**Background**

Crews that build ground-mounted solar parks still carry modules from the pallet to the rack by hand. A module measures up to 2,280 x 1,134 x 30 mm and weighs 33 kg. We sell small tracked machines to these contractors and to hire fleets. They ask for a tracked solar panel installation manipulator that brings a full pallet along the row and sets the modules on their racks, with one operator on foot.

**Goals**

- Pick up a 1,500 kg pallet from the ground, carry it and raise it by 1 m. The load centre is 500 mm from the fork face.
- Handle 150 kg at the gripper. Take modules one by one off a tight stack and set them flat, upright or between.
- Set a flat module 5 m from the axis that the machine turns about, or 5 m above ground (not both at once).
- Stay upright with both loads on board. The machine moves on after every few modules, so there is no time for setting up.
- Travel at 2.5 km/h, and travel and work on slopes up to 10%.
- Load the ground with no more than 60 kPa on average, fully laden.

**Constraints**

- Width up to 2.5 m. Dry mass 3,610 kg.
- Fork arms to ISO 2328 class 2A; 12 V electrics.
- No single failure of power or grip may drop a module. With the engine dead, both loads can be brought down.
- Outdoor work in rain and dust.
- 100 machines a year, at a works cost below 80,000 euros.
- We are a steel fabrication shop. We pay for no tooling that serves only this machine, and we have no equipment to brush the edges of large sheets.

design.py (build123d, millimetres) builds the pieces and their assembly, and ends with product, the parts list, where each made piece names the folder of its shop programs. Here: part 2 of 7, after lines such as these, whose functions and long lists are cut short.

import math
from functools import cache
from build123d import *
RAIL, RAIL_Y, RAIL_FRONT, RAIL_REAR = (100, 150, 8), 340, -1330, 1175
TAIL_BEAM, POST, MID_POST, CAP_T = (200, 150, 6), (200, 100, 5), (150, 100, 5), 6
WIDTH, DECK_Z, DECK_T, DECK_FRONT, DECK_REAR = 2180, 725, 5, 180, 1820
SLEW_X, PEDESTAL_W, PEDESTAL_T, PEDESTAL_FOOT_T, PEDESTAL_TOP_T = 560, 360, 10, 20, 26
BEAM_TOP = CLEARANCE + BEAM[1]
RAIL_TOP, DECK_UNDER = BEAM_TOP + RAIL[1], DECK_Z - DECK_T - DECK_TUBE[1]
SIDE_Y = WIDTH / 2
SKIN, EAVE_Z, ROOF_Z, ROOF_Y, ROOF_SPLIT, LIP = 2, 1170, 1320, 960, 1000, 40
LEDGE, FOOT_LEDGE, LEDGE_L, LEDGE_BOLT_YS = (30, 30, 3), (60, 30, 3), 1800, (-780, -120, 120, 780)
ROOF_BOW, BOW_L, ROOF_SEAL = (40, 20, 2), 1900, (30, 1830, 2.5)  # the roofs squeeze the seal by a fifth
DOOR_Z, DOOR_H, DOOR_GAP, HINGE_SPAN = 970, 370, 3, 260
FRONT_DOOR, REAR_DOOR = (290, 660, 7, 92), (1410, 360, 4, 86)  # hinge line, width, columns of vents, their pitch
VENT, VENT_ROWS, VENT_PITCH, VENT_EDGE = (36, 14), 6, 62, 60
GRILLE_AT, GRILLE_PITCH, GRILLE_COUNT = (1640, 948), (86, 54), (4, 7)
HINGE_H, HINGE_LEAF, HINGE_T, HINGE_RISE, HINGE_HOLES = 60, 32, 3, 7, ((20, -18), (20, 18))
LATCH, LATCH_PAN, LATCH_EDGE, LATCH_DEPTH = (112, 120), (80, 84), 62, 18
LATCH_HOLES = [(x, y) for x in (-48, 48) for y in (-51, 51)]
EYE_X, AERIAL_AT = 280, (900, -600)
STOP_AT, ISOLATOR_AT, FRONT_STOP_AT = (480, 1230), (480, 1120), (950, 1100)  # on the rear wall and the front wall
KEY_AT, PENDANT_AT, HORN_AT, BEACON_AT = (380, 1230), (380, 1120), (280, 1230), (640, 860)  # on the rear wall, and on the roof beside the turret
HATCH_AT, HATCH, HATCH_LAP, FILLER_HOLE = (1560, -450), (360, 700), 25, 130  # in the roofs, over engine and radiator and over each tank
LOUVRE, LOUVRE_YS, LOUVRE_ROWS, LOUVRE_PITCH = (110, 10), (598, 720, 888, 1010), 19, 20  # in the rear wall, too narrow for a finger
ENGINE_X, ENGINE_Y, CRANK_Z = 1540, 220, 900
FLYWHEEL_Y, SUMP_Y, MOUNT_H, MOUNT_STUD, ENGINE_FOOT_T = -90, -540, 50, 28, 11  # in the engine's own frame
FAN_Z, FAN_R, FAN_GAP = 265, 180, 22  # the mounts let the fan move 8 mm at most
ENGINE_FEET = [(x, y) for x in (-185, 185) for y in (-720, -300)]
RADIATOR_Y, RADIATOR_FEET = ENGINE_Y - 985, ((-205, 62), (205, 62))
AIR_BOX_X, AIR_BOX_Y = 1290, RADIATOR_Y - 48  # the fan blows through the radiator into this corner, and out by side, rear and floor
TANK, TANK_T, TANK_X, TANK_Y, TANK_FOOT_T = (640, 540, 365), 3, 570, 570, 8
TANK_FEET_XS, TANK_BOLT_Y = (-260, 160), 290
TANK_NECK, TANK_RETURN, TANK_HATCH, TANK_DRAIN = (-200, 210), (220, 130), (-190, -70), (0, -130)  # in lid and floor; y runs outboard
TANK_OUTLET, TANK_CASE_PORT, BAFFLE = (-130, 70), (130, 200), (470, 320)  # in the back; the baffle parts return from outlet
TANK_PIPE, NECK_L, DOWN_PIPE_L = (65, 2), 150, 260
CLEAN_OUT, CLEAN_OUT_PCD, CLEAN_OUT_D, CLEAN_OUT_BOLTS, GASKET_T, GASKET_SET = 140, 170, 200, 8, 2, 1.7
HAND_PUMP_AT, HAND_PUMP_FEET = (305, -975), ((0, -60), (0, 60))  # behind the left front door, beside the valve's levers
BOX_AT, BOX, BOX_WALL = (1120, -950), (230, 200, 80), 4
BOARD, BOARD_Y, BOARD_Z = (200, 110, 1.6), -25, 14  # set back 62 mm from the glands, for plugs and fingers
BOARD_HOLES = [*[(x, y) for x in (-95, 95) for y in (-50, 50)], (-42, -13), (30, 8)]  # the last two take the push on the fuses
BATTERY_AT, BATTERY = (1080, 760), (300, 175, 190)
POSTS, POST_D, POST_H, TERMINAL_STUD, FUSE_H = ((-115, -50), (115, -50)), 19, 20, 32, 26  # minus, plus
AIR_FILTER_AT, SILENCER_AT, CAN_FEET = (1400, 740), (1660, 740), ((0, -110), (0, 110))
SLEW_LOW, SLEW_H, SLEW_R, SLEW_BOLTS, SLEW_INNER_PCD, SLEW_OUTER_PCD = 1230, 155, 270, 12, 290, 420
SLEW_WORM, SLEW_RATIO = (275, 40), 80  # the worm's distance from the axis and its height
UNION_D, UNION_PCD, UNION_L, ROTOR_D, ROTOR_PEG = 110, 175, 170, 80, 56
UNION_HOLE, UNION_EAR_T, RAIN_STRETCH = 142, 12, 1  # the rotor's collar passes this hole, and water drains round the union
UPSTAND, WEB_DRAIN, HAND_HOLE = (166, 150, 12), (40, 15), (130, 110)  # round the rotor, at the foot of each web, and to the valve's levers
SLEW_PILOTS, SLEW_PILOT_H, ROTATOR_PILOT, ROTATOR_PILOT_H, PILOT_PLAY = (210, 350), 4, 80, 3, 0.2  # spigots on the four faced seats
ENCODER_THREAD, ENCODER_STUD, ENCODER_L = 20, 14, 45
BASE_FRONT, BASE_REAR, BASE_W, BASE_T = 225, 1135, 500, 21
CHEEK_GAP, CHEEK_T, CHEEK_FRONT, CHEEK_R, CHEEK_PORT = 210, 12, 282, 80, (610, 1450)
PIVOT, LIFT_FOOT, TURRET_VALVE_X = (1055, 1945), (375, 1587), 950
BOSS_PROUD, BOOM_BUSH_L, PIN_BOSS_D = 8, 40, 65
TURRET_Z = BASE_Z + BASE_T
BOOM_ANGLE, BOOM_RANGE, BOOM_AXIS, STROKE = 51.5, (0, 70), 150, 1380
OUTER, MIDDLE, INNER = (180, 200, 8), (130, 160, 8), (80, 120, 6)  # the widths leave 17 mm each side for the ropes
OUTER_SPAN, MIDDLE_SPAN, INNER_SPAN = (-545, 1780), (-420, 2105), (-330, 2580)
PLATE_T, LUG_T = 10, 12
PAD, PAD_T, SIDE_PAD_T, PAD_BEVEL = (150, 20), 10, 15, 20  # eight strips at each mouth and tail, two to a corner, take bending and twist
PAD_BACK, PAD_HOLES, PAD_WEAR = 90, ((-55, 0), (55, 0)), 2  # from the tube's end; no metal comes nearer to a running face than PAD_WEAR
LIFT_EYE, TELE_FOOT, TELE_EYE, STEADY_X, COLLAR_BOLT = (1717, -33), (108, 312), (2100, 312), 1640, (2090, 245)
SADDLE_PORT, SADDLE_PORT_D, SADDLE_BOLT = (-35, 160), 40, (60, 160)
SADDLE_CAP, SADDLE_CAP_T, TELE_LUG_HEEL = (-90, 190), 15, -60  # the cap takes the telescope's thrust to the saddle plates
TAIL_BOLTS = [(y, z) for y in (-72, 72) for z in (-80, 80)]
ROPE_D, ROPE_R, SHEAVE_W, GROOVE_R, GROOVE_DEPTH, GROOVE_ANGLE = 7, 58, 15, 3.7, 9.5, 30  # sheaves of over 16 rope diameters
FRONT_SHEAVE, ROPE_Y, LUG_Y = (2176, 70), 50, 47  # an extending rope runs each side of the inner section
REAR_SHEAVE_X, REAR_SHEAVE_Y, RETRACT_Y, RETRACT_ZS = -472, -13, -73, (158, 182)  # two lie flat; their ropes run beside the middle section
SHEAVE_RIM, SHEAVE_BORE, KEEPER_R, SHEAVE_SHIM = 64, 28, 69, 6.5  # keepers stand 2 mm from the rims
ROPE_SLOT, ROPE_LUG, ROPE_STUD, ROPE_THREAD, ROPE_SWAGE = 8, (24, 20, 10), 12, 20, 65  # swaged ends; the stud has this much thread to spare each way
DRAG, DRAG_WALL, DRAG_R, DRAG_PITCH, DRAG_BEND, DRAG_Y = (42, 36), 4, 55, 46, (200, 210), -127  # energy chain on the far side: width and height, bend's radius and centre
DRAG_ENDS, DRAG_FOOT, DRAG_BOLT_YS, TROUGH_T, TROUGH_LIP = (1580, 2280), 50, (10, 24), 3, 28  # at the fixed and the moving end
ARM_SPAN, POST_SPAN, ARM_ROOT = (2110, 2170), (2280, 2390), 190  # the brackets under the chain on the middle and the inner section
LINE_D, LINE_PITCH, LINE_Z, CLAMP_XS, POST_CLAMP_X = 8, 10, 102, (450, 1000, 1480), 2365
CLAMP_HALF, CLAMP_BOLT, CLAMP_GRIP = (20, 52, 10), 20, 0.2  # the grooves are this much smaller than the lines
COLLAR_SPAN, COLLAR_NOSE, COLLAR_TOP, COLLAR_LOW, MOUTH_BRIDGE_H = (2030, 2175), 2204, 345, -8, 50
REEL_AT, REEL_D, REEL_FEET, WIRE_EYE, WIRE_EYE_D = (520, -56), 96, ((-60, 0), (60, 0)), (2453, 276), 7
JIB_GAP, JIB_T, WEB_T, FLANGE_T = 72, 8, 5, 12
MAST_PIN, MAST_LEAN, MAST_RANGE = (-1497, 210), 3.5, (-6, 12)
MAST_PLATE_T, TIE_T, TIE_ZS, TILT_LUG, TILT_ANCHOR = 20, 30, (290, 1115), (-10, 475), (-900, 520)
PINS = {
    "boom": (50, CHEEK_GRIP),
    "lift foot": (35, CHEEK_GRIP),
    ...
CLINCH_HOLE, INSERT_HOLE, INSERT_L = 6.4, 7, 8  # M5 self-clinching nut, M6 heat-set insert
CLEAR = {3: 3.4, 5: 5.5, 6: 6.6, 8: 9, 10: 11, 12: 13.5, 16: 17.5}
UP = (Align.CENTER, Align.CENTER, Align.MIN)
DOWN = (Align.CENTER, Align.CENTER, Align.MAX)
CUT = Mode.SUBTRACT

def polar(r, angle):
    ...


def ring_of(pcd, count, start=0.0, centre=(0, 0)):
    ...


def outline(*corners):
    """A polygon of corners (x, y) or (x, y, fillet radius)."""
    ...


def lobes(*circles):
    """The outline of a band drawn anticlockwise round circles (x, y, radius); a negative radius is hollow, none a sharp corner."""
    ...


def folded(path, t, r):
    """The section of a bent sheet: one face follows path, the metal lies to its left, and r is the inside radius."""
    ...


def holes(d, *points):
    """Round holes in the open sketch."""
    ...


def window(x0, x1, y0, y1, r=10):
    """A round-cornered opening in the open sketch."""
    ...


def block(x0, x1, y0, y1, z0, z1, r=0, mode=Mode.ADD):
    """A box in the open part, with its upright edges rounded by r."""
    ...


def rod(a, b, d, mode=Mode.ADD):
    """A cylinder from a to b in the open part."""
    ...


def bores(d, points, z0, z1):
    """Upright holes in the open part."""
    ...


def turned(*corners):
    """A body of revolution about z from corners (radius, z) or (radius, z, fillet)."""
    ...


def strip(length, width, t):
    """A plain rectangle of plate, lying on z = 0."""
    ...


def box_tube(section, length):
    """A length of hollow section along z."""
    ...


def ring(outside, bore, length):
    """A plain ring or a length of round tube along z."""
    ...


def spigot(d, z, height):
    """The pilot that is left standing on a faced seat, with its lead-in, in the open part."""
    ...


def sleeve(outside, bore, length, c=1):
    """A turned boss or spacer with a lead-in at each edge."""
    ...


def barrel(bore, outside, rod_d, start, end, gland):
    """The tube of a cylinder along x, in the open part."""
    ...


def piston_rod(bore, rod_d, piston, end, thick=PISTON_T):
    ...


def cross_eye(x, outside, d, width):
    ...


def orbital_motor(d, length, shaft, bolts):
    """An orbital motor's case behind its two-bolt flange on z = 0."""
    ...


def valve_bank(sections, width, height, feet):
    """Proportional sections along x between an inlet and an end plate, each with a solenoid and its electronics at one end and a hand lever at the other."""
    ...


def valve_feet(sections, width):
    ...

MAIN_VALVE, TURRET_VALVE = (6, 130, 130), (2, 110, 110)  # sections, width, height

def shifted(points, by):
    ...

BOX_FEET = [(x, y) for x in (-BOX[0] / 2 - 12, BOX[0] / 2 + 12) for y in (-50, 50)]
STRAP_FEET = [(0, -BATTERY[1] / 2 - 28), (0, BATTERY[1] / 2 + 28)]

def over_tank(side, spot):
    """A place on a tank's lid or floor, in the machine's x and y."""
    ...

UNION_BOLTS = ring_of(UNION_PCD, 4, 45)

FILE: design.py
def make_mast_horn():
    """About the mast's pin."""
    front, low, top = RAIL_FRONT - MAST_PIN[0], BEAM_TOP - MAST_PIN[1] + 18, RAIL_TOP - MAST_PIN[1] - 18
    with BuildPart() as part:
        with BuildSketch():
            add(lobes((0, 0, 44), (front + 75, low - 60, -60), (front + 250, low + 15, 15), (front + 250, top - 15, 15), (front + 10, top - 30, 30)))
            holes(PIN_BOSS_D + 0.4, (0, 0))
        extrude(amount=LUG_T)
    return part.part


def make_tilt_anchor():
    with BuildPart() as part:
        with BuildSketch():
            add(lobes((-40, RAIL_TOP - TILT_ANCHOR[1]), (110, RAIL_TOP - TILT_ANCHOR[1]), (0, 0, 32)))
            holes(28, (0, 0))
        extrude(amount=MAST_PLATE_T)
    return part.part


# ---------------------------------------------------------------- housing
ROOF_UNDER = ROOF_Z - SKIN
ROOF_SCREW_Y, ROOF_ENDS = ROOF_Y - 24, (DECK_FRONT + SKIN + 18, DECK_REAR - SKIN - 18)
ROOF_SCREW_XS, ROOF_END_YS = ((260, 600, 960), (1040, 1400, 1740)), (-600, -300, 300, 600)
DOORS = [(FRONT_DOOR, 1), (REAR_DOOR, -1)]  # and the way from the hinge to the latch
HINGE_ZS = (DOOR_Z - HINGE_SPAN / 2, DOOR_Z + HINGE_SPAN / 2)


def make_housing_side_left():
    with BuildPart() as part:
        with BuildSketch(Plane.YZ.offset(DECK_FRONT)):
            add(folded([(-ROOF_Y + LIP, ROOF_UNDER), (-ROOF_Y, ROOF_UNDER), (-SIDE_Y, EAVE_Z), (-SIDE_Y, DECK_Z), (-SIDE_Y + 25, DECK_Z)], SKIN, SKIN))
        extrude(amount=DECK_REAR - DECK_FRONT)
        with BuildSketch(Plane.XZ.offset(SIDE_Y)):
            for (x, width, _, _), way in DOORS:
                with Locations((x + way * width / 2, DOOR_Z)):
                    RectangleRounded(width, DOOR_H, 8)
                with Locations(*[(x + way * (DOOR_GAP / 2 - u), z + v) for z in HINGE_ZS for u, v in HINGE_HOLES]):
                    Circle(CLINCH_HOLE / 2)
            with Locations(GRILLE_AT), GridLocations(*GRILLE_PITCH, *GRILLE_COUNT):
                SlotOverall(*VENT)
        extrude(amount=-SKIN, mode=CUT)
        bores(CLINCH_HOLE, [(x, -ROOF_SCREW_Y) for xs in ROOF_SCREW_XS for x in xs], ROOF_UNDER - SKIN, ROOF_UNDER)
    return part.part


def make_housing_side_right():
    with BuildPart() as part:
        add(mirror(make_housing_side_left(), Plane.XZ, mode=Mode.PRIVATE))
    return part.part


def end_wall():
    """The outline that fits inside the two sides."""
    slope = math.atan2(ROOF_UNDER - EAVE_Z, SIDE_Y - ROOF_Y)
    eave, ridge = SKIN * math.tan((math.pi / 2 - slope) / 2), SKIN * math.tan(slope / 2)
    half = [(SIDE_Y - 26, DECK_Z), (SIDE_Y - 26, DECK_Z + SKIN), (SIDE_Y - SKIN, DECK_Z + SKIN, 3), (SIDE_Y - SKIN, EAVE_Z - eave, 3), (ROOF_Y - ridge, ROOF_UNDER - SKIN, 3), (ROOF_Y - LIP - 1, ROOF_UNDER - SKIN), (ROOF_Y - LIP - 1, ROOF_UNDER)]
    return outline(*half, *[(-y, *rest) for y, *rest in half[::-1]])


def make_front_wall():
    with BuildPart() as part:
        with BuildSketch():
            add(end_wall())
            holes(22.5, FRONT_STOP_AT)
        extrude(amount=SKIN)
    return part.part


def make_rear_wall():
    with BuildPart() as part:
        with BuildSketch():
            add(end_wall())
            holes(22.5, STOP_AT, ISOLATOR_AT, KEY_AT, PENDANT_AT, HORN_AT)
            with Locations(*[(s * y, GRILLE_AT[1]) for s in (-1, 1) for y in LOUVRE_YS]), GridLocations(0, LOUVRE_PITCH, 1, LOUVRE_ROWS):
                SlotOverall(*LOUVRE, mode=CUT)
        extrude(amount=SKIN)
    return part.part


def make_radiator_wall():
    """Keeps the hot air from coming back to the fan; it clears the ledges of the rear wall."""
    low, top, rear = DECK_Z + SKIN, ROOF_UNDER - SKIN, DECK_REAR - SKIN
    foot, head = (rear - FOOT_LEDGE[0] - 2, low + FOOT_LEDGE[1]), (rear - LEDGE[0] - 2, top - LEDGE[1])
    with BuildPart() as part:
        with BuildSketch():
            add(outline((AIR_BOX_X - SKIN, low), (foot[0], low), (*foot, 3), (rear, foot[1]), (rear, head[1]), (*head, 3), (head[0], top), (AIR_BOX_X - SKIN, top)))
            window(ENGINE_X - 200, ENGINE_X + 200, DECK_Z + 45, DECK_Z + 445)
        extrude(amount=SKIN)
    return part.part


def make_air_box_cheek():
    """Fits under the shoulder of the left side and stands clear of the door."""
    with BuildPart() as part:
        with BuildSketch():
            add(end_wall())
            add(outline((-SIDE_Y + 3 * SKIN, DECK_Z + 3 * SKIN), (AIR_BOX_Y - SKIN, DECK_Z + 3 * SKIN), (AIR_BOX_Y - SKIN, ROOF_UNDER - SKIN), (-SIDE_Y + 3 * SKIN, ROOF_UNDER - SKIN)), mode=Mode.INTERSECT)
        extrude(amount=SKIN)
    return part.part


def ledge(section, d, reach, ys):
    """An angle along z: the leg along x is drilled, the leg along y is welded to a wall."""
    w, h, wall = section
    with BuildPart() as part:
        with BuildSketch():
            add(outline((0, 0), (w, 0), (w, wall), (wall, wall), (wall, h), (0, h)))
        extrude(amount=LEDGE_L / 2, both=True)
        for y in ys:
            rod((reach, 0, y), (reach, wall, y), d, CUT)
    return part.part


def make_foot_ledge():
    return ledge(FOOT_LEDGE, CLEAR[8], 48, LEDGE_BOLT_YS)


def make_roof_ledge():
    return ledge(LEDGE, CLINCH_HOLE, 18, ROOF_END_YS)


def roof_screws(k):
    return [(x, s * ROOF_SCREW_Y) for x in ROOF_SCREW_XS[k] for s in (-1, 1)] + [(ROOF_ENDS[k], y) for y in ROOF_END_YS]


def roof_sheet(x0, x1, y0=-ROOF_Y + 3, y1=ROOF_Y - 3):
    return outline((x0, y0), (x1, y0), (x1, y1), (x0, y1))


def front_roof(side):
    """One half; it comes off sideways from under the turret."""
    with BuildPart() as part:
        with BuildSketch():
            add(roof_sheet(DECK_FRONT, ROOF_SPLIT - 1, side * 0.5, side * (ROOF_Y - 3)))
            holes(2 * SLEW_R + 12, (SLEW_X, 0))
            holes(FILLER_HOLE, over_tank(side, TANK_NECK))
            holes(CLEAR[5], *[p for p in roof_screws(0) if p[1] * side > 0])
            if AERIAL_AT[1] * side > 0:
                holes(16.5, AERIAL_AT)
            if BEACON_AT[1] * side > 0:
                holes(22.5, BEACON_AT)
        extrude(amount=SKIN)
    return part.part


def make_front_roof_left():
    return front_roof(-1)


def make_front_roof_right():
    return front_roof(1)


def make_filler_lid():
    r = FILLER_HOLE / 2 + 0.2
    return turned((0, 3), (r + 8, 3, 2), (r + 8, 0), (r, 0), (r, -5), (r - 3, -8), (r - 5, -8), (r - 5, 0), (0, 0))


HATCH_SCREWS = [(sx * (HATCH[0] + HATCH_LAP) / 2, sy * HATCH[1] / 3) for sx in (-1, 1) for sy in (-1, 1)]


def make_rear_roof():
    with BuildPart() as part:
        with BuildSketch():
            add(roof_sheet(ROOF_SPLIT + 1, DECK_REAR))
            holes(CLEAR[5], *roof_screws(1))
            holes(CLINCH_HOLE, *shifted(HATCH_SCREWS, HATCH_AT))
            with Locations(HATCH_AT):
                RectangleRounded(*HATCH, 20, mode=CUT)
        extrude(amount=SKIN)
    return part.part


def make_service_hatch():
    with BuildPart() as part:
        with BuildSketch():
            RectangleRounded(HATCH[0] + 2 * HATCH_LAP, HATCH[1] + 2 * HATCH_LAP, 20)
            holes(CLEAR[5], *HATCH_SCREWS)
        extrude(amount=SKIN)
    return part.part


def make_thumb_screw():
    return turned((0, -10), (2.5, -10), (2.5, 0), (5, 0), (5, 7.5), (10, 7.5), (10, 11.5, 1), (0, 11.5))  # DIN 464


def make_roof_bow():
    return box_tube(ROOF_BOW, BOW_L)  # lapped under the lips of the sides, at the seam of the roofs


def make_lifting_eye():
    """Lifts the housing off the deck, not the machine."""
    with BuildPart() as part:
        with BuildSketch():
            add(outline((-45, 0), (45, 0), (45, 42, 35), (-45, 42, 35)))
            with Locations((0, 21)):
                SlotOverall(56, 22, mode=CUT)
        extrude(amount=CAP_T)
    return part.part


def door(width, columns, pitch):
    """x runs from the hinge line; the two middle rows of vents stop short of the latch."""
    latch = width - LATCH_EDGE
    vents = [(VENT_EDGE + i * pitch, (j - (VENT_ROWS - 1) / 2) * VENT_PITCH) for i in range(columns) for j in range(VENT_ROWS)]
    with BuildPart() as part:
        with BuildSketch():
            with Locations((width / 2, 0)):
                RectangleRounded(width - 2 * DOOR_GAP, DOOR_H - 2 * DOOR_GAP, 6)
            with Locations(*[(x, y) for x, y in vents if abs(y) > VENT_PITCH or x < width - 2.5 * LATCH_EDGE]):
                SlotOverall(*VENT, mode=CUT)
            with Locations((latch, 0)):
                RectangleRounded(LATCH_PAN[0] + 1, LATCH_PAN[1] + 1, 8, mode=CUT)
            holes(CLINCH_HOLE, *shifted(LATCH_HOLES, (latch, 0)), *[(DOOR_GAP / 2 + u, z - DOOR_Z + v) for z in HINGE_ZS for u, v in HINGE_HOLES])
        extrude(amount=SKIN)
    return part.part


def make_front_door():
    return door(*FRONT_DOOR[1:])


def make_rear_door():
    return door(*REAR_DOOR[1:])


DOOR_POST_X = (FRONT_DOOR[0] + FRONT_DOOR[1] + REAR_DOOR[0] - REAR_DOOR[1]) / 2


def make_door_stop():
    return strip(REAR_DOOR[0] - REAR_DOOR[1] - FRONT_DOOR[0] - FRONT_DOOR[1] + 16, DOOR_H - 20, 3)  # both doors shut on it


def hinge_leaf(way, knuckles):
    """A leaf on z = 0; the pin lies along y, HINGE_RISE above it."""
    with BuildPart() as part:
        block(*sorted((way * 6.5, way * HINGE_LEAF)), -HINGE_H / 2, HINGE_H / 2, 0, HINGE_T)
        for a, b in knuckles:
            rod((0, a, HINGE_RISE), (0, b, HINGE_RISE), 12)
            block(*sorted((way * 2, way * 9)), a, b, 0, HINGE_RISE - 2)
        bores(CLEAR[5], [(way * u, v) for u, v in HINGE_HOLES], 0, HINGE_T)
        rod((0, -HINGE_H / 2, HINGE_RISE), (0, HINGE_H / 2, HINGE_RISE), *((6, Mode.ADD) if way < 0 else (6.1, CUT)))
    return part.part


def make_hinge_frame_leaf():
    return hinge_leaf(-1, [(-HINGE_H / 2, -12.1), (12.1, HINGE_H / 2)])


def make_hinge_door_leaf():
    return hinge_leaf(1, [(-12, 12)])


def make_latch_pan():
    w, h = LATCH_PAN[0] / 2, LATCH_PAN[1] / 2
    with BuildPart() as part:
        block(-LATCH[0] / 2, LATCH[0] / 2, -LATCH[1] / 2, LATCH[1] / 2, 0, 2, 8)
        block(-w, w, -h, h, -LATCH_DEPTH, 0, 8)
        block(-w + 2, w - 2, -h + 2, h - 2, -LATCH_DEPTH + 2, 2, 6, CUT)
        bores(12.1, [(0, 0)], -LATCH_DEPTH, 0)
        bores(CLEAR[5], LATCH_HOLES, 0, 2)
    return part.part


def make_latch_handle():
    """T handle and spindle, with a square for the cam."""
    with BuildPart() as part:
        rod((0, 0, -LATCH_DEPTH - 0.1), (0, 0, -4), 12)
        block(-4, 4, -4, 4, -LATCH_DEPTH - 4.8, -LATCH_DEPTH)
        rod((0, 0, -LATCH_DEPTH + 2.1), (0, 0, 0), 28)
        block(-7, 7, -33, 33, -6, 3, 5)
        bores(5, [(0, 0)], -LATCH_DEPTH - 5, -LATCH_DEPTH + 6)
    return part.part


def make_latch_cam():
    """Cranked to lie behind the door stop; the ramps round its nose draw the door in from 3 mm ajar."""
    back, ramp = -LATCH_DEPTH - 5, 3
    with BuildPart() as part:
        block(-12, LATCH_EDGE, -9, 9, back, -LATCH_DEPTH - 0.1, 3)
        with BuildSketch(Plane.XY.offset(back)):
            with Locations((LATCH_EDGE + 3, 0)):
                Rectangle(20, 26)
        extrude(amount=-back - SKIN - 3 - ramp)
        extrude(part.faces().sort_by(Axis.Z)[-1], amount=ramp, taper=65)
        block(-4.05, 4.05, -4.05, 4.05, back, -LATCH_DEPTH, mode=CUT)
    return part.part


def panel_unit(head_d, head_h, body_d, depth):
    """A fitting for one panel hole; its collar seats on z = 0."""
    return turned((0, head_h), (head_d / 2, head_h, 5), (head_d / 2, head_h / 2), (body_d / 2 + 1, head_h / 2), (body_d / 2 + 1, 8), (body_d / 2 + 4, 8), (body_d / 2 + 4, 0), (body_d / 2, 0), (body_d / 2, -14), (body_d / 2 - 1.5, -14), (body_d / 2 - 1.5, -depth), (0, -depth))


def make_stop_button():
    return panel_unit(40, 39, 22, 47)


def make_isolator():
    with BuildPart() as part:
        add(panel_unit(30, 24, 22, 47))
        block(-25, 25, -5, 5, 20, 40, 3)
    return part.part


def make_key_switch():
    with BuildPart() as part:
        add(panel_unit(30, 20, 22, 47))
        block(-1.5, 1.5, -11, 11, 20, 42)
    return part.part


def make_pendant_socket():
    return panel_unit(32, 30, 22, 47)


def make_horn():
    return panel_unit(45, 24, 22, 47)


def make_beacon():
    return turned((0, 75), (32, 75, 20), (32, 18), (35, 18), (35, 0), (11, 0), (11, -14), (0, -14))


def make_aerial():
    return turned((0, 60), (12, 60, 10), (15, 0), (8, 0), (8, -14), (0, -14))

# ---------------------------------------------------------------- power unit and controls
def make_engine():
    """Lies across the deck with its crank along y; z = 0 is the deck."""
    crank = CRANK_Z - DECK_Z
    with BuildPart() as part:
        block(-130, 130, -820, -220, 75, 395, 25)  # block
        block(-110, 110, -780, -300, -105, 75, 40)  # sump
        rod((0, SUMP_Y, -117), (0, SUMP_Y, -105), 28)  # drain plug
        block(-110, 110, -800, -240, 395, 470, 20)  # head
        block(-75, 75, -780, -260, 470, 530, 35)  # rocker cover
        rod((0, -220, crank), (0, FLYWHEEL_Y, crank), 335)  # flywheel housing
        rod((0, -865, crank), (0, -820, crank), 150)  # pulley
        rod((0, -900, FAN_Z), (0, -820, FAN_Z), 70)
        for k in range(6):  # fan
            add(Pos(0, -885, FAN_Z) * Rot(0, 60 * k, 0) * Pos(FAN_R - 80, 0, 0) * Rot(30, 0, 0) * Solid.make_box(160, 3, 60, Plane((-80, -1.5, -30))))
        rod((-175, -840, 330), (-175, -690, 330), 120)  # alternator
        rod((-165, -430, 185), (-165, -215, 185), 95)  # starter
        rod((135, -740, 430), (135, -220, 430), 60)  # exhaust manifold
        rod((-130, -660, 440), (-130, -220, 440), 60)  # inlet manifold
        block(125, 200, -640, -420, 190, 320, 12)  # injection pump
        for x, y in ENGINE_FEET:
            block(*sorted((x * 0.5, x * 1.13)), y - 30, y + 30, MOUNT_H, MOUNT_H + ENGINE_FOOT_T)
            block(*sorted((x * 0.5, x * 0.72)), y - 30, y + 30, MOUNT_H, 100)
        bores(CLEAR[10], ENGINE_FEET, MOUNT_H, MOUNT_H + ENGINE_FOOT_T)
        rod((0, FLYWHEEL_Y - 10, crank), (0, FLYWHEEL_Y, crank), 101.7, CUT)  # SAE B
        for x in (-73, 73):
            rod((x, FLYWHEEL_Y - 25, crank), (x, FLYWHEEL_Y, crank), 12, CUT)
    return part.part


def make_engine_mount():
    with BuildPart() as part:
        add(turned((0, -MOUNT_STUD), (5, -MOUNT_STUD), (5, 0), (25, 0), (25, 15), (29, 15), (29, MOUNT_H, 4), (0, MOUNT_H)))
        bores(10, [(0, 0)], MOUNT_H - 10, MOUNT_H)
    return part.part


def make_pump():
    """Tandem gear pump on an SAE B flange at z = 0."""
    with BuildPart() as part:
        with BuildSketch():
            add(lobes((-73, 0, 15), (0, -1, 60), (73, 0, 15), (0, 1, 60)))
            holes(CLEAR[12], (-73, 0), (73, 0))
        extrude(amount=14)
        Cylinder(101.6 / 2, 9, align=DOWN)
        for z in (14, 139):
            block(-50, 50, -70, 55, z, z + 115, 25)
        block(-44, 44, -64, 49, 129, 139, 22)
    return part.part


def make_radiator():
    """Water radiator and oil cooler side by side."""
    with BuildPart() as part:
        block(-215, 215, -45, 45, 0, 470, 8)
        block(-218, 218, 30, 78, 0, 6)
        for k in range(10):
            block(-195 + k * 40, -165 + k * 40, -45, -39, 50, 410, mode=CUT)
        rod((0, 45, FAN_Z), (0, 122, FAN_Z), 2 * (FAN_R + FAN_GAP + 2))  # cowl
        rod((0, 30, FAN_Z), (0, 122, FAN_Z), 2 * (FAN_R + FAN_GAP), CUT)
        rod((120, 10, 470), (120, 10, 488), 45)
        bores(CLEAR[8], RADIATOR_FEET, 0, 6)
    return part.part


def can(d, length):
    """A drum along y on a foot."""
    with BuildPart() as part:
        rod((0, -length / 2, d / 2 + 70), (0, length / 2, d / 2 + 70), d)
        block(-22, 22, -130, 130, 0, 6, 6)
        block(-20, 20, -80, 80, 6, 80)
        bores(CLEAR[8], CAN_FEET, 0, 6)
    return part.part


def make_air_filter():
    return can(170, 180)


def make_silencer():
    with BuildPart() as part:
        add(can(150, 180))
        rod((0, 80, 145), (0, 200, 145), 50)
        rod((0, 175, 145), (0, 175, -110), 49)
    return part.part


def make_tank_shell():
    length, w, h = TANK
    with BuildPart() as part:
        with BuildSketch(Plane.YZ):
            add(folded([(-w / 2, h), (-w / 2, 0), (w / 2, 0), (w / 2, h)], TANK_T, 4))
        extrude(amount=length / 2, both=True)
        bores(BOSS_SPIGOT + 0.4, [TANK_DRAIN], 0, TANK_T)
    return part.part


def tank_end(*ports):
    w, h = TANK[1] / 2 - TANK_T, TANK[2]
    with BuildPart() as part:
        with BuildSketch():
            add(outline((-w, h), (-w, TANK_T, 4.5), (w, TANK_T, 4.5), (w, h)))
            for port in ports:
                holes(BOSS_SPIGOT + 0.4, port)
        extrude(amount=TANK_T)
    return part.part


def make_tank_front():
    return tank_end()


def make_tank_back():
    return tank_end(TANK_OUTLET, TANK_CASE_PORT)


def make_tank_lid():
    with BuildPart() as part:
        with BuildSketch():
            Rectangle(*TANK[:2])
            holes(BOSS_SPIGOT + 0.4, TANK_NECK, TANK_RETURN)
            holes(CLEAN_OUT, TANK_HATCH)
        extrude(amount=TANK_T)
    return part.part


def make_tank_baffle():
    return strip(*BAFFLE, TANK_T)


def make_filler_neck():
    """Brings the filler up to its lid in the roof."""
    return ring(TANK_PIPE[0], TANK_PIPE[0] - 2 * TANK_PIPE[1], NECK_L)


def make_down_pipe():
    """Lets the return in below the surface."""
    return ring(TANK_PIPE[0], TANK_PIPE[0] - 2 * TANK_PIPE[1], DOWN_PIPE_L)


def clean_out(t, bolt, opening=True):
    with BuildPart() as part:
        with BuildSketch():
            Circle(CLEAN_OUT_D / 2)
            holes(bolt, *ring_of(CLEAN_OUT_PCD, CLEAN_OUT_BOLTS))
            if opening:
                holes(CLEAN_OUT, (0, 0))
        extrude(amount=t)
    return part.part


def make_cover_ring():
    return clean_out(PLATE_T, 6)


def make_cover_gasket():
    return clean_out(GASKET_T, CLEAR[6])


def make_tank_cover():
    return clean_out(WEB_T, CLEAR[6], False)


def make_tank_foot():
    with BuildPart() as part:
        with BuildSketch():
            RectangleRounded(50, 2 * TANK_BOLT_Y + 30, 8)
            holes(CLEAR[8], (0, -TANK_BOLT_Y), (0, TANK_BOLT_Y))
        extrude(amount=TANK_FOOT_T)
    return part.part


BOSS_THREAD, BOSS_PITCH, BOSS_H, BOSS_D, BOSS_SPIGOT, STUD_L, UNION_H, COCK_H, HAND_PUMP_TAIL = 48, 2, 22, 70, 60, 16, 35, 100, 15


def make_tank_boss():
    """Welded in by its spigot; a port M48 x 2."""
    r, spigot, rim = BOSS_THREAD / 2, BOSS_SPIGOT / 2, BOSS_D / 2
    return turned((r, -TANK_T), (spigot, -TANK_T), (spigot, 0), (rim, 0), (rim, BOSS_H - 1), (rim - 1, BOSS_H), (r, BOSS_H))


def make_filler_cap():
    return turned((0, -STUD_L), (BOSS_THREAD / 2, -STUD_L), (BOSS_THREAD / 2, 0), (36, 0), (36, 35, 8), (0, 35))


def make_return_filter():
    return turned((0, -STUD_L), (BOSS_THREAD / 2, -STUD_L), (BOSS_THREAD / 2, 0), (38, 0), (38, 45), (47, 45), (47, 135, 15), (0, 135))


def tank_union(tail, bore, ways=((0, 0),)):
    with BuildPart() as part:
        Cylinder(BOSS_THREAD / 2, STUD_L, align=DOWN)
        with BuildSketch():
            RegularPolygon(55 / 2, 6, major_radius=False)
        extrude(amount=14)
        if tail:
            with Locations(*ways):
                Cylinder(tail / 2, UNION_H, align=UP)
            bores(bore, ways, -STUD_L, UNION_H)
    return part.part


def tank_cock(tail, bore, strainer):
    """A union with a ball cock outside and a gauze strainer inside the tank."""
    with BuildPart() as part:
        add(tank_union(tail, bore))
        rod((0, 0, -strainer), (0, 0, -STUD_L), BOSS_THREAD - 4)
        rod((0, 0, 14), (0, 0, COCK_H - 30), tail + 14)
        rod((0, 0, 14), (0, 0, COCK_H), tail)
        rod((0, 0, 42), (-tail / 2 - 22, 0, 42), 12)
        block(-tail / 2 - 22, -tail / 2 - 18, -9, 9, 32, COCK_H + 20)  # lever
        bores(bore, [(0, 0)], 3 - strainer, COCK_H)
    return part.part


def make_suction_union():
    return tank_cock(46, 38, 200)


def make_fuel_union():
    return tank_union(12, 6)


def make_fuel_cock():
    return tank_cock(12, 6, 70)


def make_drain_union():
    return tank_union(12, 8, ((0, -10), (0, 10), (-HAND_PUMP_TAIL, 0)))


def make_tank_plug():
    return tank_union(0, 0)


def make_main_valve():
    return valve_bank(*MAIN_VALVE, valve_feet(*MAIN_VALVE[:2]))


def make_hand_pump():
    """Its handle is pumped out through the open door."""
    with BuildPart() as part:
        block(-20, 20, HAND_PUMP_FEET[0][1] - 15, HAND_PUMP_FEET[1][1] + 15, 0, 6, 6)
        block(-22, 22, -40, 40, 0, 80, 4)
        rod((0, 0, 80), (0, 0, 150), 40)
        block(-10, 10, -30, 18, 150, 175, 3)
        rod((0, -18, 175), (0, -18, 300), 16)
        rod((0, -18, 300), (0, -18, 400), 24)
        bores(CLEAR[8], HAND_PUMP_FEET, 0, 6)
    return part.part


def make_battery():
    length, w, h = BATTERY
    with BuildPart() as part:
        block(-length / 2, length / 2, -w / 2, w / 2, 0, h)
        fillet(part.edges().filter_by(Axis.X).group_by(Axis.Z)[-1], 4)
        for x, y in POSTS:  # the tapered lead posts are drawn straight and as one piece with the case
            rod((x, y, h), (x, y, h + POST_H), POST_D)
        for x in (-30.1, 20.1):
            block(x, x + 10, -w / 2 + 15, w / 2 - 15, h, h + 6)
    return part.part


def terminal(fuse):
    """A post clamp with its stud, on which a cube fuse may stand."""
    with BuildPart() as part:
        block(-16, 16, -16, TERMINAL_STUD + 14, 0, POST_H, 6)
        if fuse:
            block(-13, 13, TERMINAL_STUD - 13, TERMINAL_STUD + 13, POST_H, POST_H + FUSE_H, 3)
        bores(POST_D, [(0, 0)], 0, POST_H)
    return part.part


def make_earth_terminal():
    return terminal(False)


def make_fused_terminal():
    return terminal(True)


def make_battery_strap():
    w, h, foot = BATTERY[1] / 2 + 0.1, BATTERY[2], STRAP_FEET[1][1] + 16
    with BuildPart() as part:
        with BuildSketch(Plane.YZ):
            add(folded([(-foot, 0), (-w, 0), (-w, h), (w, h), (w, 0), (foot, 0)], SKIN, SKIN))
        extrude(amount=20, both=True)
        bores(CLEAR[8], STRAP_FEET, 0, SKIN)
    return part.part


LID_SCREWS = [(sx * (BOX[0] / 2 - 9), sy * (BOX[1] / 2 - 9)) for sx in (-1, 1) for sy in (-1, 1)]
BOARD_POSTS = shifted(BOARD_HOLES, (0, BOARD_Y))
GLAND_XS, GLAND_Z = (-75, -45, -15, 15, 45, 75), 21
PLUG_Y, SOCKET_PEGS = BOARD[1] / 2 - 14, ((0, 0), (1, -4.2), (1, 4.2), (3, 0), (4, -8.4), (4, 8.4), (5, -6.3), (5, 6.3))  # Mini-Fit Jr sockets, one behind each gland but the third


def make_control_box():
    x, y, h = BOX[0] / 2, BOX[1] / 2, BOX[2]
    with BuildPart() as part:
        block(-x, x, -y, y, 0, h, 8)
        block(-x - 22, x + 22, -62, 62, 0, 5, 6)
        block(-x + BOX_WALL, x - BOX_WALL, -y + BOX_WALL, y - BOX_WALL, BOX_WALL, h, 4, CUT)
        for a, b in LID_SCREWS:
            rod((a, b, 0), (a, b, h), 14)
        for a, b in BOARD_POSTS:
            rod((a, b, 0), (a, b, BOARD_Z), 7)
        bores(5, LID_SCREWS, h - 14, h)
        bores(3, BOARD_POSTS, BOARD_Z - 8, BOARD_Z)
        bores(CLEAR[5], BOX_FEET, 0, 5)
        for a in GLAND_XS:
            rod((a, y - BOX_WALL, GLAND_Z), (a, y, GLAND_Z), 16, CUT)
    return part.part


def make_control_lid():
    with BuildPart() as part:
        block(-BOX[0] / 2, BOX[0] / 2, -BOX[1] / 2, BOX[1] / 2, 0, BOX_WALL, 8)
        bores(CLEAR[5], LID_SCREWS, 0, BOX_WALL)
    return part.part


def make_cable_gland():
    return turned((4.2, -8), (8, -8), (8, 0), (11, 0), (11, 5), (9.5, 5), (9.5, 22, 4), (4.2, 22))


def make_driver_board():
    with BuildPart() as part:
        with BuildSketch():
            Rectangle(*BOARD[:2])
            holes(3.2, *BOARD_HOLES)
            holes(3, *[(GLAND_XS[k] + x, PLUG_Y + 7.3) for k, x in SOCKET_PEGS])
        extrude(amount=BOARD[2])
    return part.part


# ---------------------------------------------------------------- slew drive and turret
SLEW_MOTOR_Y, SLEW_MOTOR_BOLTS, ROTATOR_MOTOR_X, ROTATOR_MOTOR_BOLTS = 185, 106, 115, 106  # SAE A two-bolt flanges
SLEW_ENCODER_Y, ROTATOR_ENCODER_X, ROTATOR_WORM_END = -170, -96, -80  # the far ends of the worm cases and of the rotator's worm


def make_slew_housing():
    """Base, inner race and worm case of the slewing drive."""
    (x, z), bore, race = SLEW_WORM, SLEW_PILOTS[0] / 2, SLEW_PILOTS[1] / 2
    with BuildPart() as part:
        add(turned((bore, 0), (SLEW_R, 0), (SLEW_R, 85), (250, 85), (250, 18), (race - 0.1, 18), (race - 0.1, SLEW_H - 20), (bore, SLEW_H - 20)))
        block(x - 25, x + 40, SLEW_ENCODER_Y, SLEW_MOTOR_Y - 20, 0, 2 * z, 10)
        block(x - 68, x + 68, SLEW_MOTOR_Y - 20, SLEW_MOTOR_Y, 0, 2 * z)
        rod((x, -150, z), (x, SLEW_MOTOR_Y, z), 50.2, CUT)
        rod((x, SLEW_ENCODER_Y, z), (x, 0, z), ENCODER_THREAD, CUT)
        for u in (-SLEW_MOTOR_BOLTS / 2, SLEW_MOTOR_BOLTS / 2):
            rod((x + u, SLEW_MOTOR_Y - 18, z), (x + u, SLEW_MOTOR_Y, z), 10, CUT)
        bores(CLEAR[16], ring_of(SLEW_INNER_PCD, SLEW_BOLTS, 15), 0, SLEW_H)
        bores(26, ring_of(SLEW_INNER_PCD, SLEW_BOLTS, 15), 100, SLEW_H)
    return part.part


def make_slew_ring():
    """The outer race, which carries the worm wheel's teeth."""
    with BuildPart() as part:
        add(turned((SLEW_PILOTS[1] / 2, 18.2), (249.5, 18.2), (249.5, 86), (SLEW_R, 86), (SLEW_R, SLEW_H, 4), (SLEW_PILOTS[1] / 2, SLEW_H)))
        bores(16, ring_of(SLEW_OUTER_PCD, SLEW_BOLTS, 15), SLEW_H - 35, SLEW_H)
    return part.part


KEYS = {16: (5, 2), 25: (8, 3)}  # DIN 6885: width, and height over the shaft


def worm(d, length, socket):
    """A worm shaft below the motor's face on z = 0, with the keyed socket for the motor's shaft."""
    r, (width, rise) = d / 2, KEYS[socket]
    with BuildPart() as part:
        add(turned((socket / 2, -3), (r, -3), (r, -45), (r - 8, -45), (r - 8, -length * 0.3), (r, -length * 0.3), (r, -length * 0.8), (r - 8, -length * 0.8), (r - 8, -length + 25), (r, -length + 25), (r, -length), (0, -length), (0, -35), (socket / 2, -35)))
        block(0, socket / 2 + rise + 0.3, -width / 2, width / 2, -35, -3, mode=CUT)
    return part.part


def motor_shaft(d, inside):
    width, rise = KEYS[d]
    with BuildPart() as part:
        rod((0, 0, -35), (0, 0, inside), d)
        block(0, d / 2 + rise, -width / 2, width / 2, -33, -5)
    return part.part


def make_slew_worm():
    return worm(50, SLEW_MOTOR_Y + 149.8, 25)


def make_slew_motor():
    return orbital_motor(80, 150, 25, SLEW_MOTOR_BOLTS)


def make_slew_motor_shaft():
    return motor_shaft(25, 74.8)


def make_worm_encoder():
    """Screws into the end of a worm case and reads a magnet in the worm."""
    with BuildPart() as part:
        Cylinder(ENCODER_THREAD / 2, ENCODER_STUD, align=DOWN)
        with BuildSketch():
            RegularPolygon(36 / 2, 6, major_radius=False)
        extrude(amount=10)
        Cylinder(17.5, ENCODER_L - 10, align=UP)
        Cylinder(7, ENCODER_L, align=UP)  # M12 socket
    return part.part


UNION_SEAT = -PEDESTAL_TOP_T - SLEW_PILOT_H


def make_union_body():
    """Hangs by four ears under the pedestal's flange, so that it comes out with the turret in place."""
    r = UNION_D / 2
    with BuildPart() as part:
        with BuildSketch(Plane.XY.offset(UNION_SEAT)):
            for angle in (45, 135):
                SlotCenterToCenter(UNION_PCD, 26, rotation=angle)
            Circle(r - 5, mode=CUT)
            holes(CLEAR[10], *UNION_BOLTS)
        extrude(amount=-UNION_EAR_T)
        add(turned((30.1, 12), (r, 12), (r, -UNION_L), (0, -UNION_L), (0, -120.2), (36.1, -120.2), (36.1, -107.8), (30.1, -107.8)))
    return part.part


ROTOR_COLLAR = SLEW_H - 2 * SLEW_PILOT_H - 2  # it stays 2 mm under the turret


def make_union_rotor():
    """It floats in the turret: the head of one screw stands in a slot there and takes it round."""
    top = SLEW_H - SLEW_PILOT_H + BASE_T + 50
    with BuildPart() as part:
        add(turned((0, -120), (36, -120), (36, -108), (30, -108), (30, ROTOR_COLLAR - 16), (ROTOR_PEG + 12, ROTOR_COLLAR - 16), (ROTOR_PEG + 12, ROTOR_COLLAR), (ROTOR_D / 2, ROTOR_COLLAR), (ROTOR_D / 2, top, 4), (0, top)))
        bores(10, [(-ROTOR_PEG, 0)], ROTOR_COLLAR - 16, ROTOR_COLLAR)
    return part.part


SEAT_R, SEAT_RUN_IN = SLEW_R + 5, 80


def make_turret_base():
    """Lies with its underside up. That is faced after welding, round a spigot that centres it in the slewing ring."""
    top = BASE_T + SLEW_PILOT_H
    with BuildPart() as part:
        with BuildSketch():
            with Locations(((BASE_FRONT + BASE_REAR) / 2 - SLEW_X, 0)):
                RectangleRounded(BASE_REAR - BASE_FRONT, BASE_W, 40)
        extrude(amount=top)
        with BuildSketch(Plane.XY.offset(BASE_T)):
            Circle(SEAT_R)
            Rectangle(SLEW_X - BASE_FRONT, SEAT_RUN_IN, align=(Align.MAX, Align.CENTER))  # the cutter's way in
        extrude(amount=SLEW_PILOT_H, mode=CUT)
        spigot(SLEW_PILOTS[1], BASE_T, SLEW_PILOT_H)
        with BuildSketch():
            Circle(ROTOR_D / 2 + 5)
            SlotCenterPoint((-ROTOR_PEG / 2, 0), (-ROTOR_PEG - 5, 0), 18)
        extrude(amount=top, mode=CUT)
        bores(CLEAR[16], ring_of(SLEW_OUTER_PCD, SLEW_BOLTS, 15), 0, top)
        bores(SADDLE_PORT_D, [(0, -SLEW_INNER_PCD / 2)], 0, top)  # slewed over each screw of the inner race in turn, to tighten or change it
        bores(8, [(TURRET_VALVE_X - SLEW_X + x, 15 - y) for x, y in valve_feet(*TURRET_VALVE[:2])], 0, top)
    return part.part


def make_turret_cheek():
    with BuildPart() as part:
        with BuildSketch():
            add(lobes((CHEEK_FRONT, TURRET_Z), (BASE_REAR - 8, TURRET_Z), (*PIVOT, CHEEK_R), (*LIFT_FOOT, LIFT_FOOT[0] - CHEEK_FRONT)))
            holes(80.4, PIVOT)
            holes(PIN_BOSS_D + 0.4, LIFT_FOOT)
            with Locations(CHEEK_PORT):
                SlotOverall(64, 48, rotation=90, mode=CUT)
        extrude(amount=CHEEK_T)
    return part.part


def turret_web(height, hand_hole=None):
    """Rain runs out by the notch at its foot."""
    with BuildPart() as part:
        with BuildSketch():
            Rectangle(CHEEK_GAP, height)
            window(-WEB_DRAIN[0] / 2, WEB_DRAIN[0] / 2, -height / 2 - WEB_DRAIN[1], -height / 2 + WEB_DRAIN[1])
            if hand_hole:
                with Locations((0, hand_hole)):
                    RectangleRounded(*HAND_HOLE, 30, mode=CUT)
        extrude(amount=PLATE_T)
    return part.part


def make_turret_front_web():
    return turret_web(110)


def make_turret_rear_web():
    return turret_web(320, 25)


def make_upstand():
    """Keeps the water on the turret's base from the hole round the rotor."""
    return ring(*UPSTAND)


def make_rain_collar():
    """Stretched over the rotor; it lies on the upstand."""
    r, rim = ROTOR_D / 2 - RAIN_STRETCH, UPSTAND[0] / 2 + 2
    return turned((r, 0), (rim, 0), (rim, -7), (rim + 3, -7), (rim + 3, 3, 2), (r + 4, 4), (r + 4, 8), (r, 8))


def make_pivot_boss():
    return sleeve(80, PINS["boom"][0], CHEEK_T + BOSS_PROUD)


def make_pin_boss():
    return sleeve(PIN_BOSS_D, PINS["lift foot"][0], LUG_T + BOSS_PROUD)


def make_collar_boss():
    return sleeve(PIN_BOSS_D, PINS["lift eye"][0], PLATE_T + BOSS_PROUD)


def make_turret_valve():
    return valve_bank(*TURRET_VALVE, valve_feet(*TURRET_VALVE[:2]))


# ---------------------------------------------------------------- boom
def lift_eye(angle):
    """Where the lift cylinder's rod is pinned at that boom angle, in the machine's x and z."""
    arm = polar(math.hypot(*LIFT_EYE), angle + math.degrees(math.atan2(LIFT_EYE[1], LIFT_EYE[0])))
    return PIVOT[0] - arm.X, PIVOT[1] + arm.Y


LIFT_L, LIFT_CLOSED, LIFT_OPEN = (math.dist(LIFT_FOOT, lift_eye(a)) for a in (BOOM_ANGLE, *BOOM_RANGE))
LIFT_BARREL = 1040  # short enough to let the boom come level


def make_lift_barrel():
    with BuildPart() as part:
        barrel(80, 95, 45, 40, LIFT_BARREL, 55)
        block(0, 45, -30, 30, -28, 28)
        cross_eye(0, 70, 35, CHEEK_GAP - 4)
        block(230, 330, -35, 35, -100, -44, 5)  # counterbalance valve and pressure sensor
        rod((330, 0, -62), (LIFT_BARREL - 80, 0, -62), 14)
        rod((LIFT_BARREL - 80, 0, -44), (LIFT_BARREL - 80, 0, -74), 28)
    return part.part


def make_lift_rod():
    with BuildPart() as part:
        piston_rod(80, 45, 60 + LIFT_L - LIFT_CLOSED, LIFT_L, 45)
        cross_eye(LIFT_L, 66, 35, OUTER[0] - 4)
    return part.part


def side_spots(section, x, z=0):
    return [Pos(x, s * section[0] / 2, z) * Rot(-90 * s, 0, 0) for s in (-1, 1)]


def pad_spots(section, guided, x):
    """Places on a tube's outside for the pads beside the corners of the guided tube: two above, two below, then four at the sides; z points out."""
    y, z = (size / 2 - 2 * guided[2] - PAD[1] / 2 for size in guided[:2])
    flats = [Pos(x, s * y, up * section[1] / 2) * Rot(90 - 90 * up, 0, 0) for up in (1, -1) for s in (-1, 1)]
    return flats + side_spots(section, x, z) + side_spots(section, x, -z)


def pad_screws(pads):
    return [at * Pos(*p) for at in pads for p in PAD_HOLES]


OUTER_MOUTH, MIDDLE_MOUTH, MIDDLE_TAIL, INNER_TAIL = OUTER_SPAN[1] - PAD_BACK, MIDDLE_SPAN[1] - PAD_BACK, MIDDLE_SPAN[0] + PAD_BACK, INNER_SPAN[0] + PAD_BACK + 15
OUTER_PADS, MIDDLE_PADS = pad_spots(OUTER, MIDDLE, OUTER_MOUTH), pad_spots(MIDDLE, INNER, MIDDLE_MOUTH)
MIDDLE_TAIL_PADS, INNER_TAIL_PADS = pad_spots(MIDDLE, MIDDLE, MIDDLE_TAIL), pad_spots(INNER, INNER, INNER_TAIL)
OUTER_GREASE, MIDDLE_GREASE = ((x + PAD_HOLES[1][0], BOOM_AXIS) for x in (OUTER_MOUTH, MIDDLE_MOUTH))  # a bolt in each collar plate shuts a grease hole
WALL_CLAMPS, CLAMP_HOLES = [side_spots(OUTER, x, LINE_Z - BOOM_AXIS)[0] for x in CLAMP_XS], ((0, -CLAMP_BOLT), (0, CLAMP_BOLT))
REEL_SEAT = Pos(*REEL_AT, OUTER[1] / 2)


def boom_tube(section, span, *drilled):
    """A boom section along x about its own axis; drilled gives (diameter, places) of the holes in its walls."""
    with BuildPart() as part:
        with Locations(Plane.YZ.offset(span[0])):
            add(box_tube(section, span[1] - span[0]))
        for d, spots in drilled:
            add([at * Solid.make_cylinder(d / 2, section[2] + 2, Plane((0, 0, -section[2] - 1))) for at in spots], mode=CUT)
    return part.part


def make_outer_boom():
    clamps, reel = [at * Pos(*p) for at in WALL_CLAMPS for p in CLAMP_HOLES], [REEL_SEAT * Pos(*p) for p in REEL_FEET]
    ports = [(d, side_spots(OUTER, x, z - BOOM_AXIS)) for d, (x, z) in ((25, SADDLE_PORT), (CLEAR[8], SADDLE_BOLT), (CLEAR[8], OUTER_GREASE))]  # for grease, behind plug and bolts
    return boom_tube(OUTER, OUTER_SPAN, (CLEAR[6], pad_screws(OUTER_PADS)), (5, clamps), (6, reel), *ports)


def make_middle_boom():
    return boom_tube(MIDDLE, MIDDLE_SPAN, (CLEAR[6], pad_screws(MIDDLE_PADS)), (6, pad_screws(MIDDLE_TAIL_PADS)), (CLEAR[8], side_spots(MIDDLE, MIDDLE_GREASE[0])))


def make_inner_boom():
    return boom_tube(INNER, INNER_SPAN, (6, pad_screws(INNER_TAIL_PADS)))


def make_boom_tail_cap():
    """A frame for the cover, through which the rear sheaves and the ropes' ends are seen."""
    with BuildPart() as part:
        with BuildSketch():
            RectangleRounded(OUTER[0], OUTER[1], 2 * OUTER[2])
            RectangleRounded(OUTER[0] - 16, OUTER[1] - 20, 56, mode=CUT)
            holes(6, *TAIL_BOLTS)
        extrude(amount=JIB_T)
    return part.part


def make_tail_cover():
    with BuildPart() as part:
        with BuildSketch():
            RectangleRounded(OUTER[0], OUTER[1], 2 * OUTER[2])
            holes(CLEAR[6], *TAIL_BOLTS)
            holes(12, (0, -OUTER[1] / 2 + 16))  # drain
        extrude(amount=TROUGH_T)
    return part.part


OUTER_TOP, OUTER_LOW = BOOM_AXIS + OUTER[1] / 2, BOOM_AXIS - OUTER[1] / 2


def make_saddle_plate():
    with BuildPart() as part:
        with BuildSketch():
            add(lobes((-160, OUTER_TOP), (-150, 25, 10), (0, 0, 66), (160, 0, 30), (SADDLE_CAP[1], OUTER_TOP)))
            holes(80.4, (0, 0))
            holes(SADDLE_PORT_D, SADDLE_PORT)
            holes(8, SADDLE_BOLT)
        extrude(amount=PLATE_T)
    return part.part


def make_saddle_cap():
    """Lies over the boom and is welded to both saddle plates, so that the top wall takes none of the lugs' bending."""
    return strip(SADDLE_CAP[1] - SADDLE_CAP[0], OUTER[0] + 2 * PLATE_T, SADDLE_CAP_T)


def make_port_plug():
    """Shuts the port through which the middle section is greased, or the access hole in the turret's base."""
    r = SADDLE_PORT_D / 2 + 0.2
    return turned((0, 3), (r + 5, 3, 2), (r + 5, 0), (r, 0), (r, -6), (r - 2, -8), (r - 4, -8), (r - 4, 0), (0, 0))


def make_boom_boss():
    return sleeve(80, 55, BOOM_BUSH_L)


def make_telescope_lug():
    low = OUTER_TOP + SADDLE_CAP_T - TELE_FOOT[1]
    with BuildPart() as part:
        with BuildSketch():
            add(lobes((TELE_LUG_HEEL - TELE_FOOT[0], low), (32, low), (0, 0, 32)))
            holes(25, (0, 0))
        extrude(amount=LUG_T)
    return part.part


def collar_holes(grease, pads):
    """The tapped grease hole, and room for the heads of the side pads' screws over and under it, in the open sketch."""
    holes(8, grease)
    holes(16, *[(grease[0], BOOM_AXIS + at.position.Z) for at in pads[4::2]])


def make_outer_collar():
    front = OUTER_SPAN[1]
    with BuildPart() as part:
        with BuildSketch():
            add(lobes((*LIFT_EYE, front - LIFT_EYE[0]), (front - 20, 330, 20), (1620, 330, 20), (1610, 262, 10), (1630, 215, -25)))
            holes(PIN_BOSS_D + 0.4, LIFT_EYE)
            collar_holes(OUTER_GREASE, OUTER_PADS)
            with Locations((STEADY_X, TELE_FOOT[1])):
                SlotOverall(31, 25, mode=CUT)  # for the head of the screw that steadies the cylinder
        extrude(amount=PLATE_T)
    return part.part


ANCHOR_BOLTS, STUDS_AT = ((-75, 32), (75, 32)), [(s * ROPE_Y, FRONT_SHEAVE[1] - ROPE_R) for s in (-1, 1)]


def rope_slot(x, y, way):
    """A slot in the open sketch that a rope at (x, y) leaves toward +x (1) or -x (-1)."""
    with Locations((x + way * 10, y)):
        SlotCenterToCenter(20, ROPE_SLOT, mode=CUT)


def make_collar_bridge():
    with BuildPart() as part:
        with BuildSketch():
            add(outline((-OUTER[0] / 2, COLLAR_LOW), (OUTER[0] / 2, COLLAR_LOW), (OUTER[0] / 2, OUTER_LOW), (-OUTER[0] / 2, OUTER_LOW)))
            holes(10, *ANCHOR_BOLTS)
            holes(CLEAR[ROPE_STUD], *STUDS_AT)
        extrude(amount=LUG_T)
    return part.part


def make_rope_anchor():
    """All four ropes end here, the retracting pair in the ear, which bears on the tube's end. They pull against each other, so the two studs tension all."""
    side, low, ear, top = OUTER[0] / 2 + PLATE_T, OUTER_LOW, RETRACT_Y + ROPE_LUG[2] / 2, RETRACT_ZS[1] + 24
    with BuildPart() as part:
        with BuildSketch():
            add(outline((-side, COLLAR_LOW, 6), (side, COLLAR_LOW, 6), (side, low, 6), (ear, low, 4), (ear, top, 4), (-side, top, 6)))
            holes(CLEAR[10], *ANCHOR_BOLTS)
            holes(CLEAR[ROPE_STUD], *STUDS_AT)
            for z in RETRACT_ZS:
                rope_slot(RETRACT_Y, z, 1)
        extrude(amount=LUG_T)
    return part.part


STUD_TAIL = -2 * LUG_T - ROPE_THREAD


def make_rope_stud():
    """z = 0 is the front face of the rope anchor."""
    end, r = ROPE_THREAD + ROPE_SWAGE, ROPE_STUD / 2
    return turned((0, STUD_TAIL), (r, STUD_TAIL), (r, ROPE_THREAD), (r + 1, ROPE_THREAD), (r + 1, end), (0, end))


def make_rope_lug():
    """Swaged on the rope's end; it bears on x = 0."""
    length, w, h = ROPE_LUG
    with BuildPart() as part:
        block(0, length, -w / 2, w / 2, -h / 2, h / 2)
        rod((0, 0, 0), (length, 0, 0), ROPE_D, CUT)
    return part.part

def make_middle_collar():
    rear, front = COLLAR_SPAN
    with BuildPart() as part:
        with BuildSketch():
            add(outline((rear, 25, 20), (rear + 100, COLLAR_LOW, 20), (COLLAR_NOSE, COLLAR_LOW, 3), (COLLAR_NOSE, 100, 20), (front, 135, 20), (front, COLLAR_TOP, 25), (rear, COLLAR_TOP, 25)))
            holes(25, TELE_EYE, FRONT_SHEAVE)
            collar_holes(MIDDLE_GREASE, MIDDLE_PADS)
            holes(CLEAR[10], COLLAR_BOLT)
        extrude(amount=PLATE_T)
    return part.part


def make_collar_tie():
    """One lies over the mouth; the other, close under the front sheaves, keeps their ropes on."""
    return strip(50, MIDDLE[0], JIB_T)


def make_mouth_bridge():
    """Stands under the middle section's mouth, and takes the load of the lower pads out to the collar."""
    return strip(MIDDLE[0], MOUTH_BRIDGE_H, LUG_T)


SPACER_TAP = 24


def make_collar_spacer():
    """Bolted between the plates of the middle collar."""
    with BuildPart() as part:
        Cylinder(25 / 2, MIDDLE[0], align=UP)
        bores(10, [(0, 0)], 0, SPACER_TAP)
        bores(10, [(0, 0)], MIDDLE[0] - SPACER_TAP, MIDDLE[0])
    return part.part


def wire_sensor(d, sides, feet):
    """A sprung reel whose wire measures a length, with an inclinometer in the same case."""
    r = d / 2
    with BuildPart() as part:
        block(feet[0][0] - 10, feet[1][0] + 10, -12, 12, 0, 4, 4)
        block(-r, r, *sides, 0, r + 2)
        rod((0, sides[0], r + 2), (0, sides[1], r + 2), d)
        bores(CLEAR[6], feet, 0, 4)
    return part.part


def make_boom_sensor():
    """Its wire ends on the inner section, and so measures the whole reach."""
    return wire_sensor(REEL_D, (-36, 14), REEL_FEET)


DRAG_LOW, DRAG_HIGH = DRAG_BEND[1] - DRAG_R - DRAG[1] / 2, DRAG_BEND[1] + DRAG_R - DRAG[1] / 2  # the undersides of its two runs
DRAG_BOLTS = [[(x + DRAG_FOOT / 2, DRAG_Y + s * y) for s in (-1, 1)] for x, y in zip(DRAG_ENDS, DRAG_BOLT_YS)]


def drag_band(h):
    """The energy chain seen from the side, h high about its middle line."""
    (x, z), (fixed, moving), outer, inner = DRAG_BEND, DRAG_ENDS, DRAG_R + h / 2, DRAG_R - h / 2
    return outline((fixed, z - outer), (fixed, z - inner), (x - inner, z - inner, inner), (x - inner, z + inner, inner), (moving, z + inner), (moving, z + outer), (x - outer, z + outer, outer), (x - outer, z - outer, outer))


def drag_foot(k, z):
    """The end bracket of the chain, in the open part."""
    half = max(DRAG[0] / 2, DRAG_BOLT_YS[k] + 8)
    block(DRAG_ENDS[k], DRAG_ENDS[k] + DRAG_FOOT, DRAG_Y - half, DRAG_Y + half, z, z + DRAG_WALL)
    bores(CLEAR[6], DRAG_BOLTS[k], z, z + DRAG_WALL)


def make_energy_chain():
    """Its links are drawn as one piece, as they lie with the boom closed."""
    w, h = DRAG
    links = [(x, z) for end, z in zip(DRAG_ENDS, (DRAG_LOW, DRAG_HIGH)) for x in range(end - DRAG_PITCH // 2, DRAG_BEND[0] + DRAG_PITCH // 2, -DRAG_PITCH)]
    with BuildPart() as part:
        with BuildSketch(Plane.XZ.offset(-DRAG_Y)):
            add(drag_band(h))
            with Locations(*[(x, z + h / 2) for x, z in links]):
                Rectangle(DRAG_PITCH / 2, h / 2, mode=CUT)
        extrude(amount=w / 2, both=True)
        with BuildSketch(Plane.XZ.offset(-DRAG_Y)):
            add(drag_band(h - 2 * DRAG_WALL))
        extrude(amount=w / 2 - DRAG_WALL, both=True, mode=CUT)
        drag_foot(0, DRAG_LOW)
    return part.part


def make_chain_end():
    with BuildPart() as part:
        drag_foot(1, DRAG_HIGH)
    return part.part


def bracket(path, t, span):
    """A bent plate along the boom's far side, from its section (y, z), in the open part."""
    with BuildSketch(Plane.YZ.offset(span[0]), mode=Mode.PRIVATE) as section:
        add(folded(path, t, t))
    extrude(section.sketch, amount=span[1] - span[0])


DRAG_SIDE = DRAG_Y - DRAG[0] / 2 - 3


def make_chain_trough():
    """Carries the chain's lower run along the outer section."""
    wall, lip, floor = -OUTER[0] / 2, DRAG_SIDE - TROUGH_T, DRAG_LOW - TROUGH_T
    with BuildPart() as part:
        bracket([(lip, DRAG_LOW + TROUGH_LIP), (lip, floor), (wall, floor), (wall, DRAG_LOW + TROUGH_LIP)], TROUGH_T, (DRAG_BEND[0], DRAG_ENDS[0] + DRAG_FOOT + 5))
        bores(CLEAR[6], DRAG_BOLTS[0], floor, DRAG_LOW)
    return part.part


def make_carrier_arm():
    """Stands on the middle collar, and so moves half as far as the chain's upper run, which slides over it."""
    wall, shelf, lip = -MIDDLE[0] / 2 - PLATE_T, DRAG_HIGH - 0.5, DRAG_SIDE - 3
    with BuildPart() as part:
        bracket([(wall, ARM_ROOT), (wall, shelf), (lip, shelf), (lip, shelf + DRAG[1])], WEB_T, ARM_SPAN)
    return part.part


def make_rope_sheave():
    root, flare = ROPE_R - ROPE_D / 2, math.radians(GROOVE_ANGLE / 2)
    apex = root + GROOVE_R - GROOVE_R / math.sin(flare)
    mouth, bore = (root + GROOVE_DEPTH - apex) * math.tan(flare), SHEAVE_BORE / 2
    return turned((bore + 0.5, 0), (SHEAVE_RIM, 0), (SHEAVE_RIM, SHEAVE_W / 2 - mouth), (apex, SHEAVE_W / 2, GROOVE_R), (SHEAVE_RIM, SHEAVE_W / 2 + mouth), (SHEAVE_RIM, SHEAVE_W), (bore + 0.5, SHEAVE_W), (bore, SHEAVE_W - 0.5), (bore, 0.5))


def make_sheave_spacer():
    return sleeve(32, 25.5, 2 * ROPE_Y - SHEAVE_W - 0.5)


KEEPERS = [tuple(Vector(0, REAR_SHEAVE_Y) + polar(KEEPER_R, a))[:2] for a in (135, 225)]
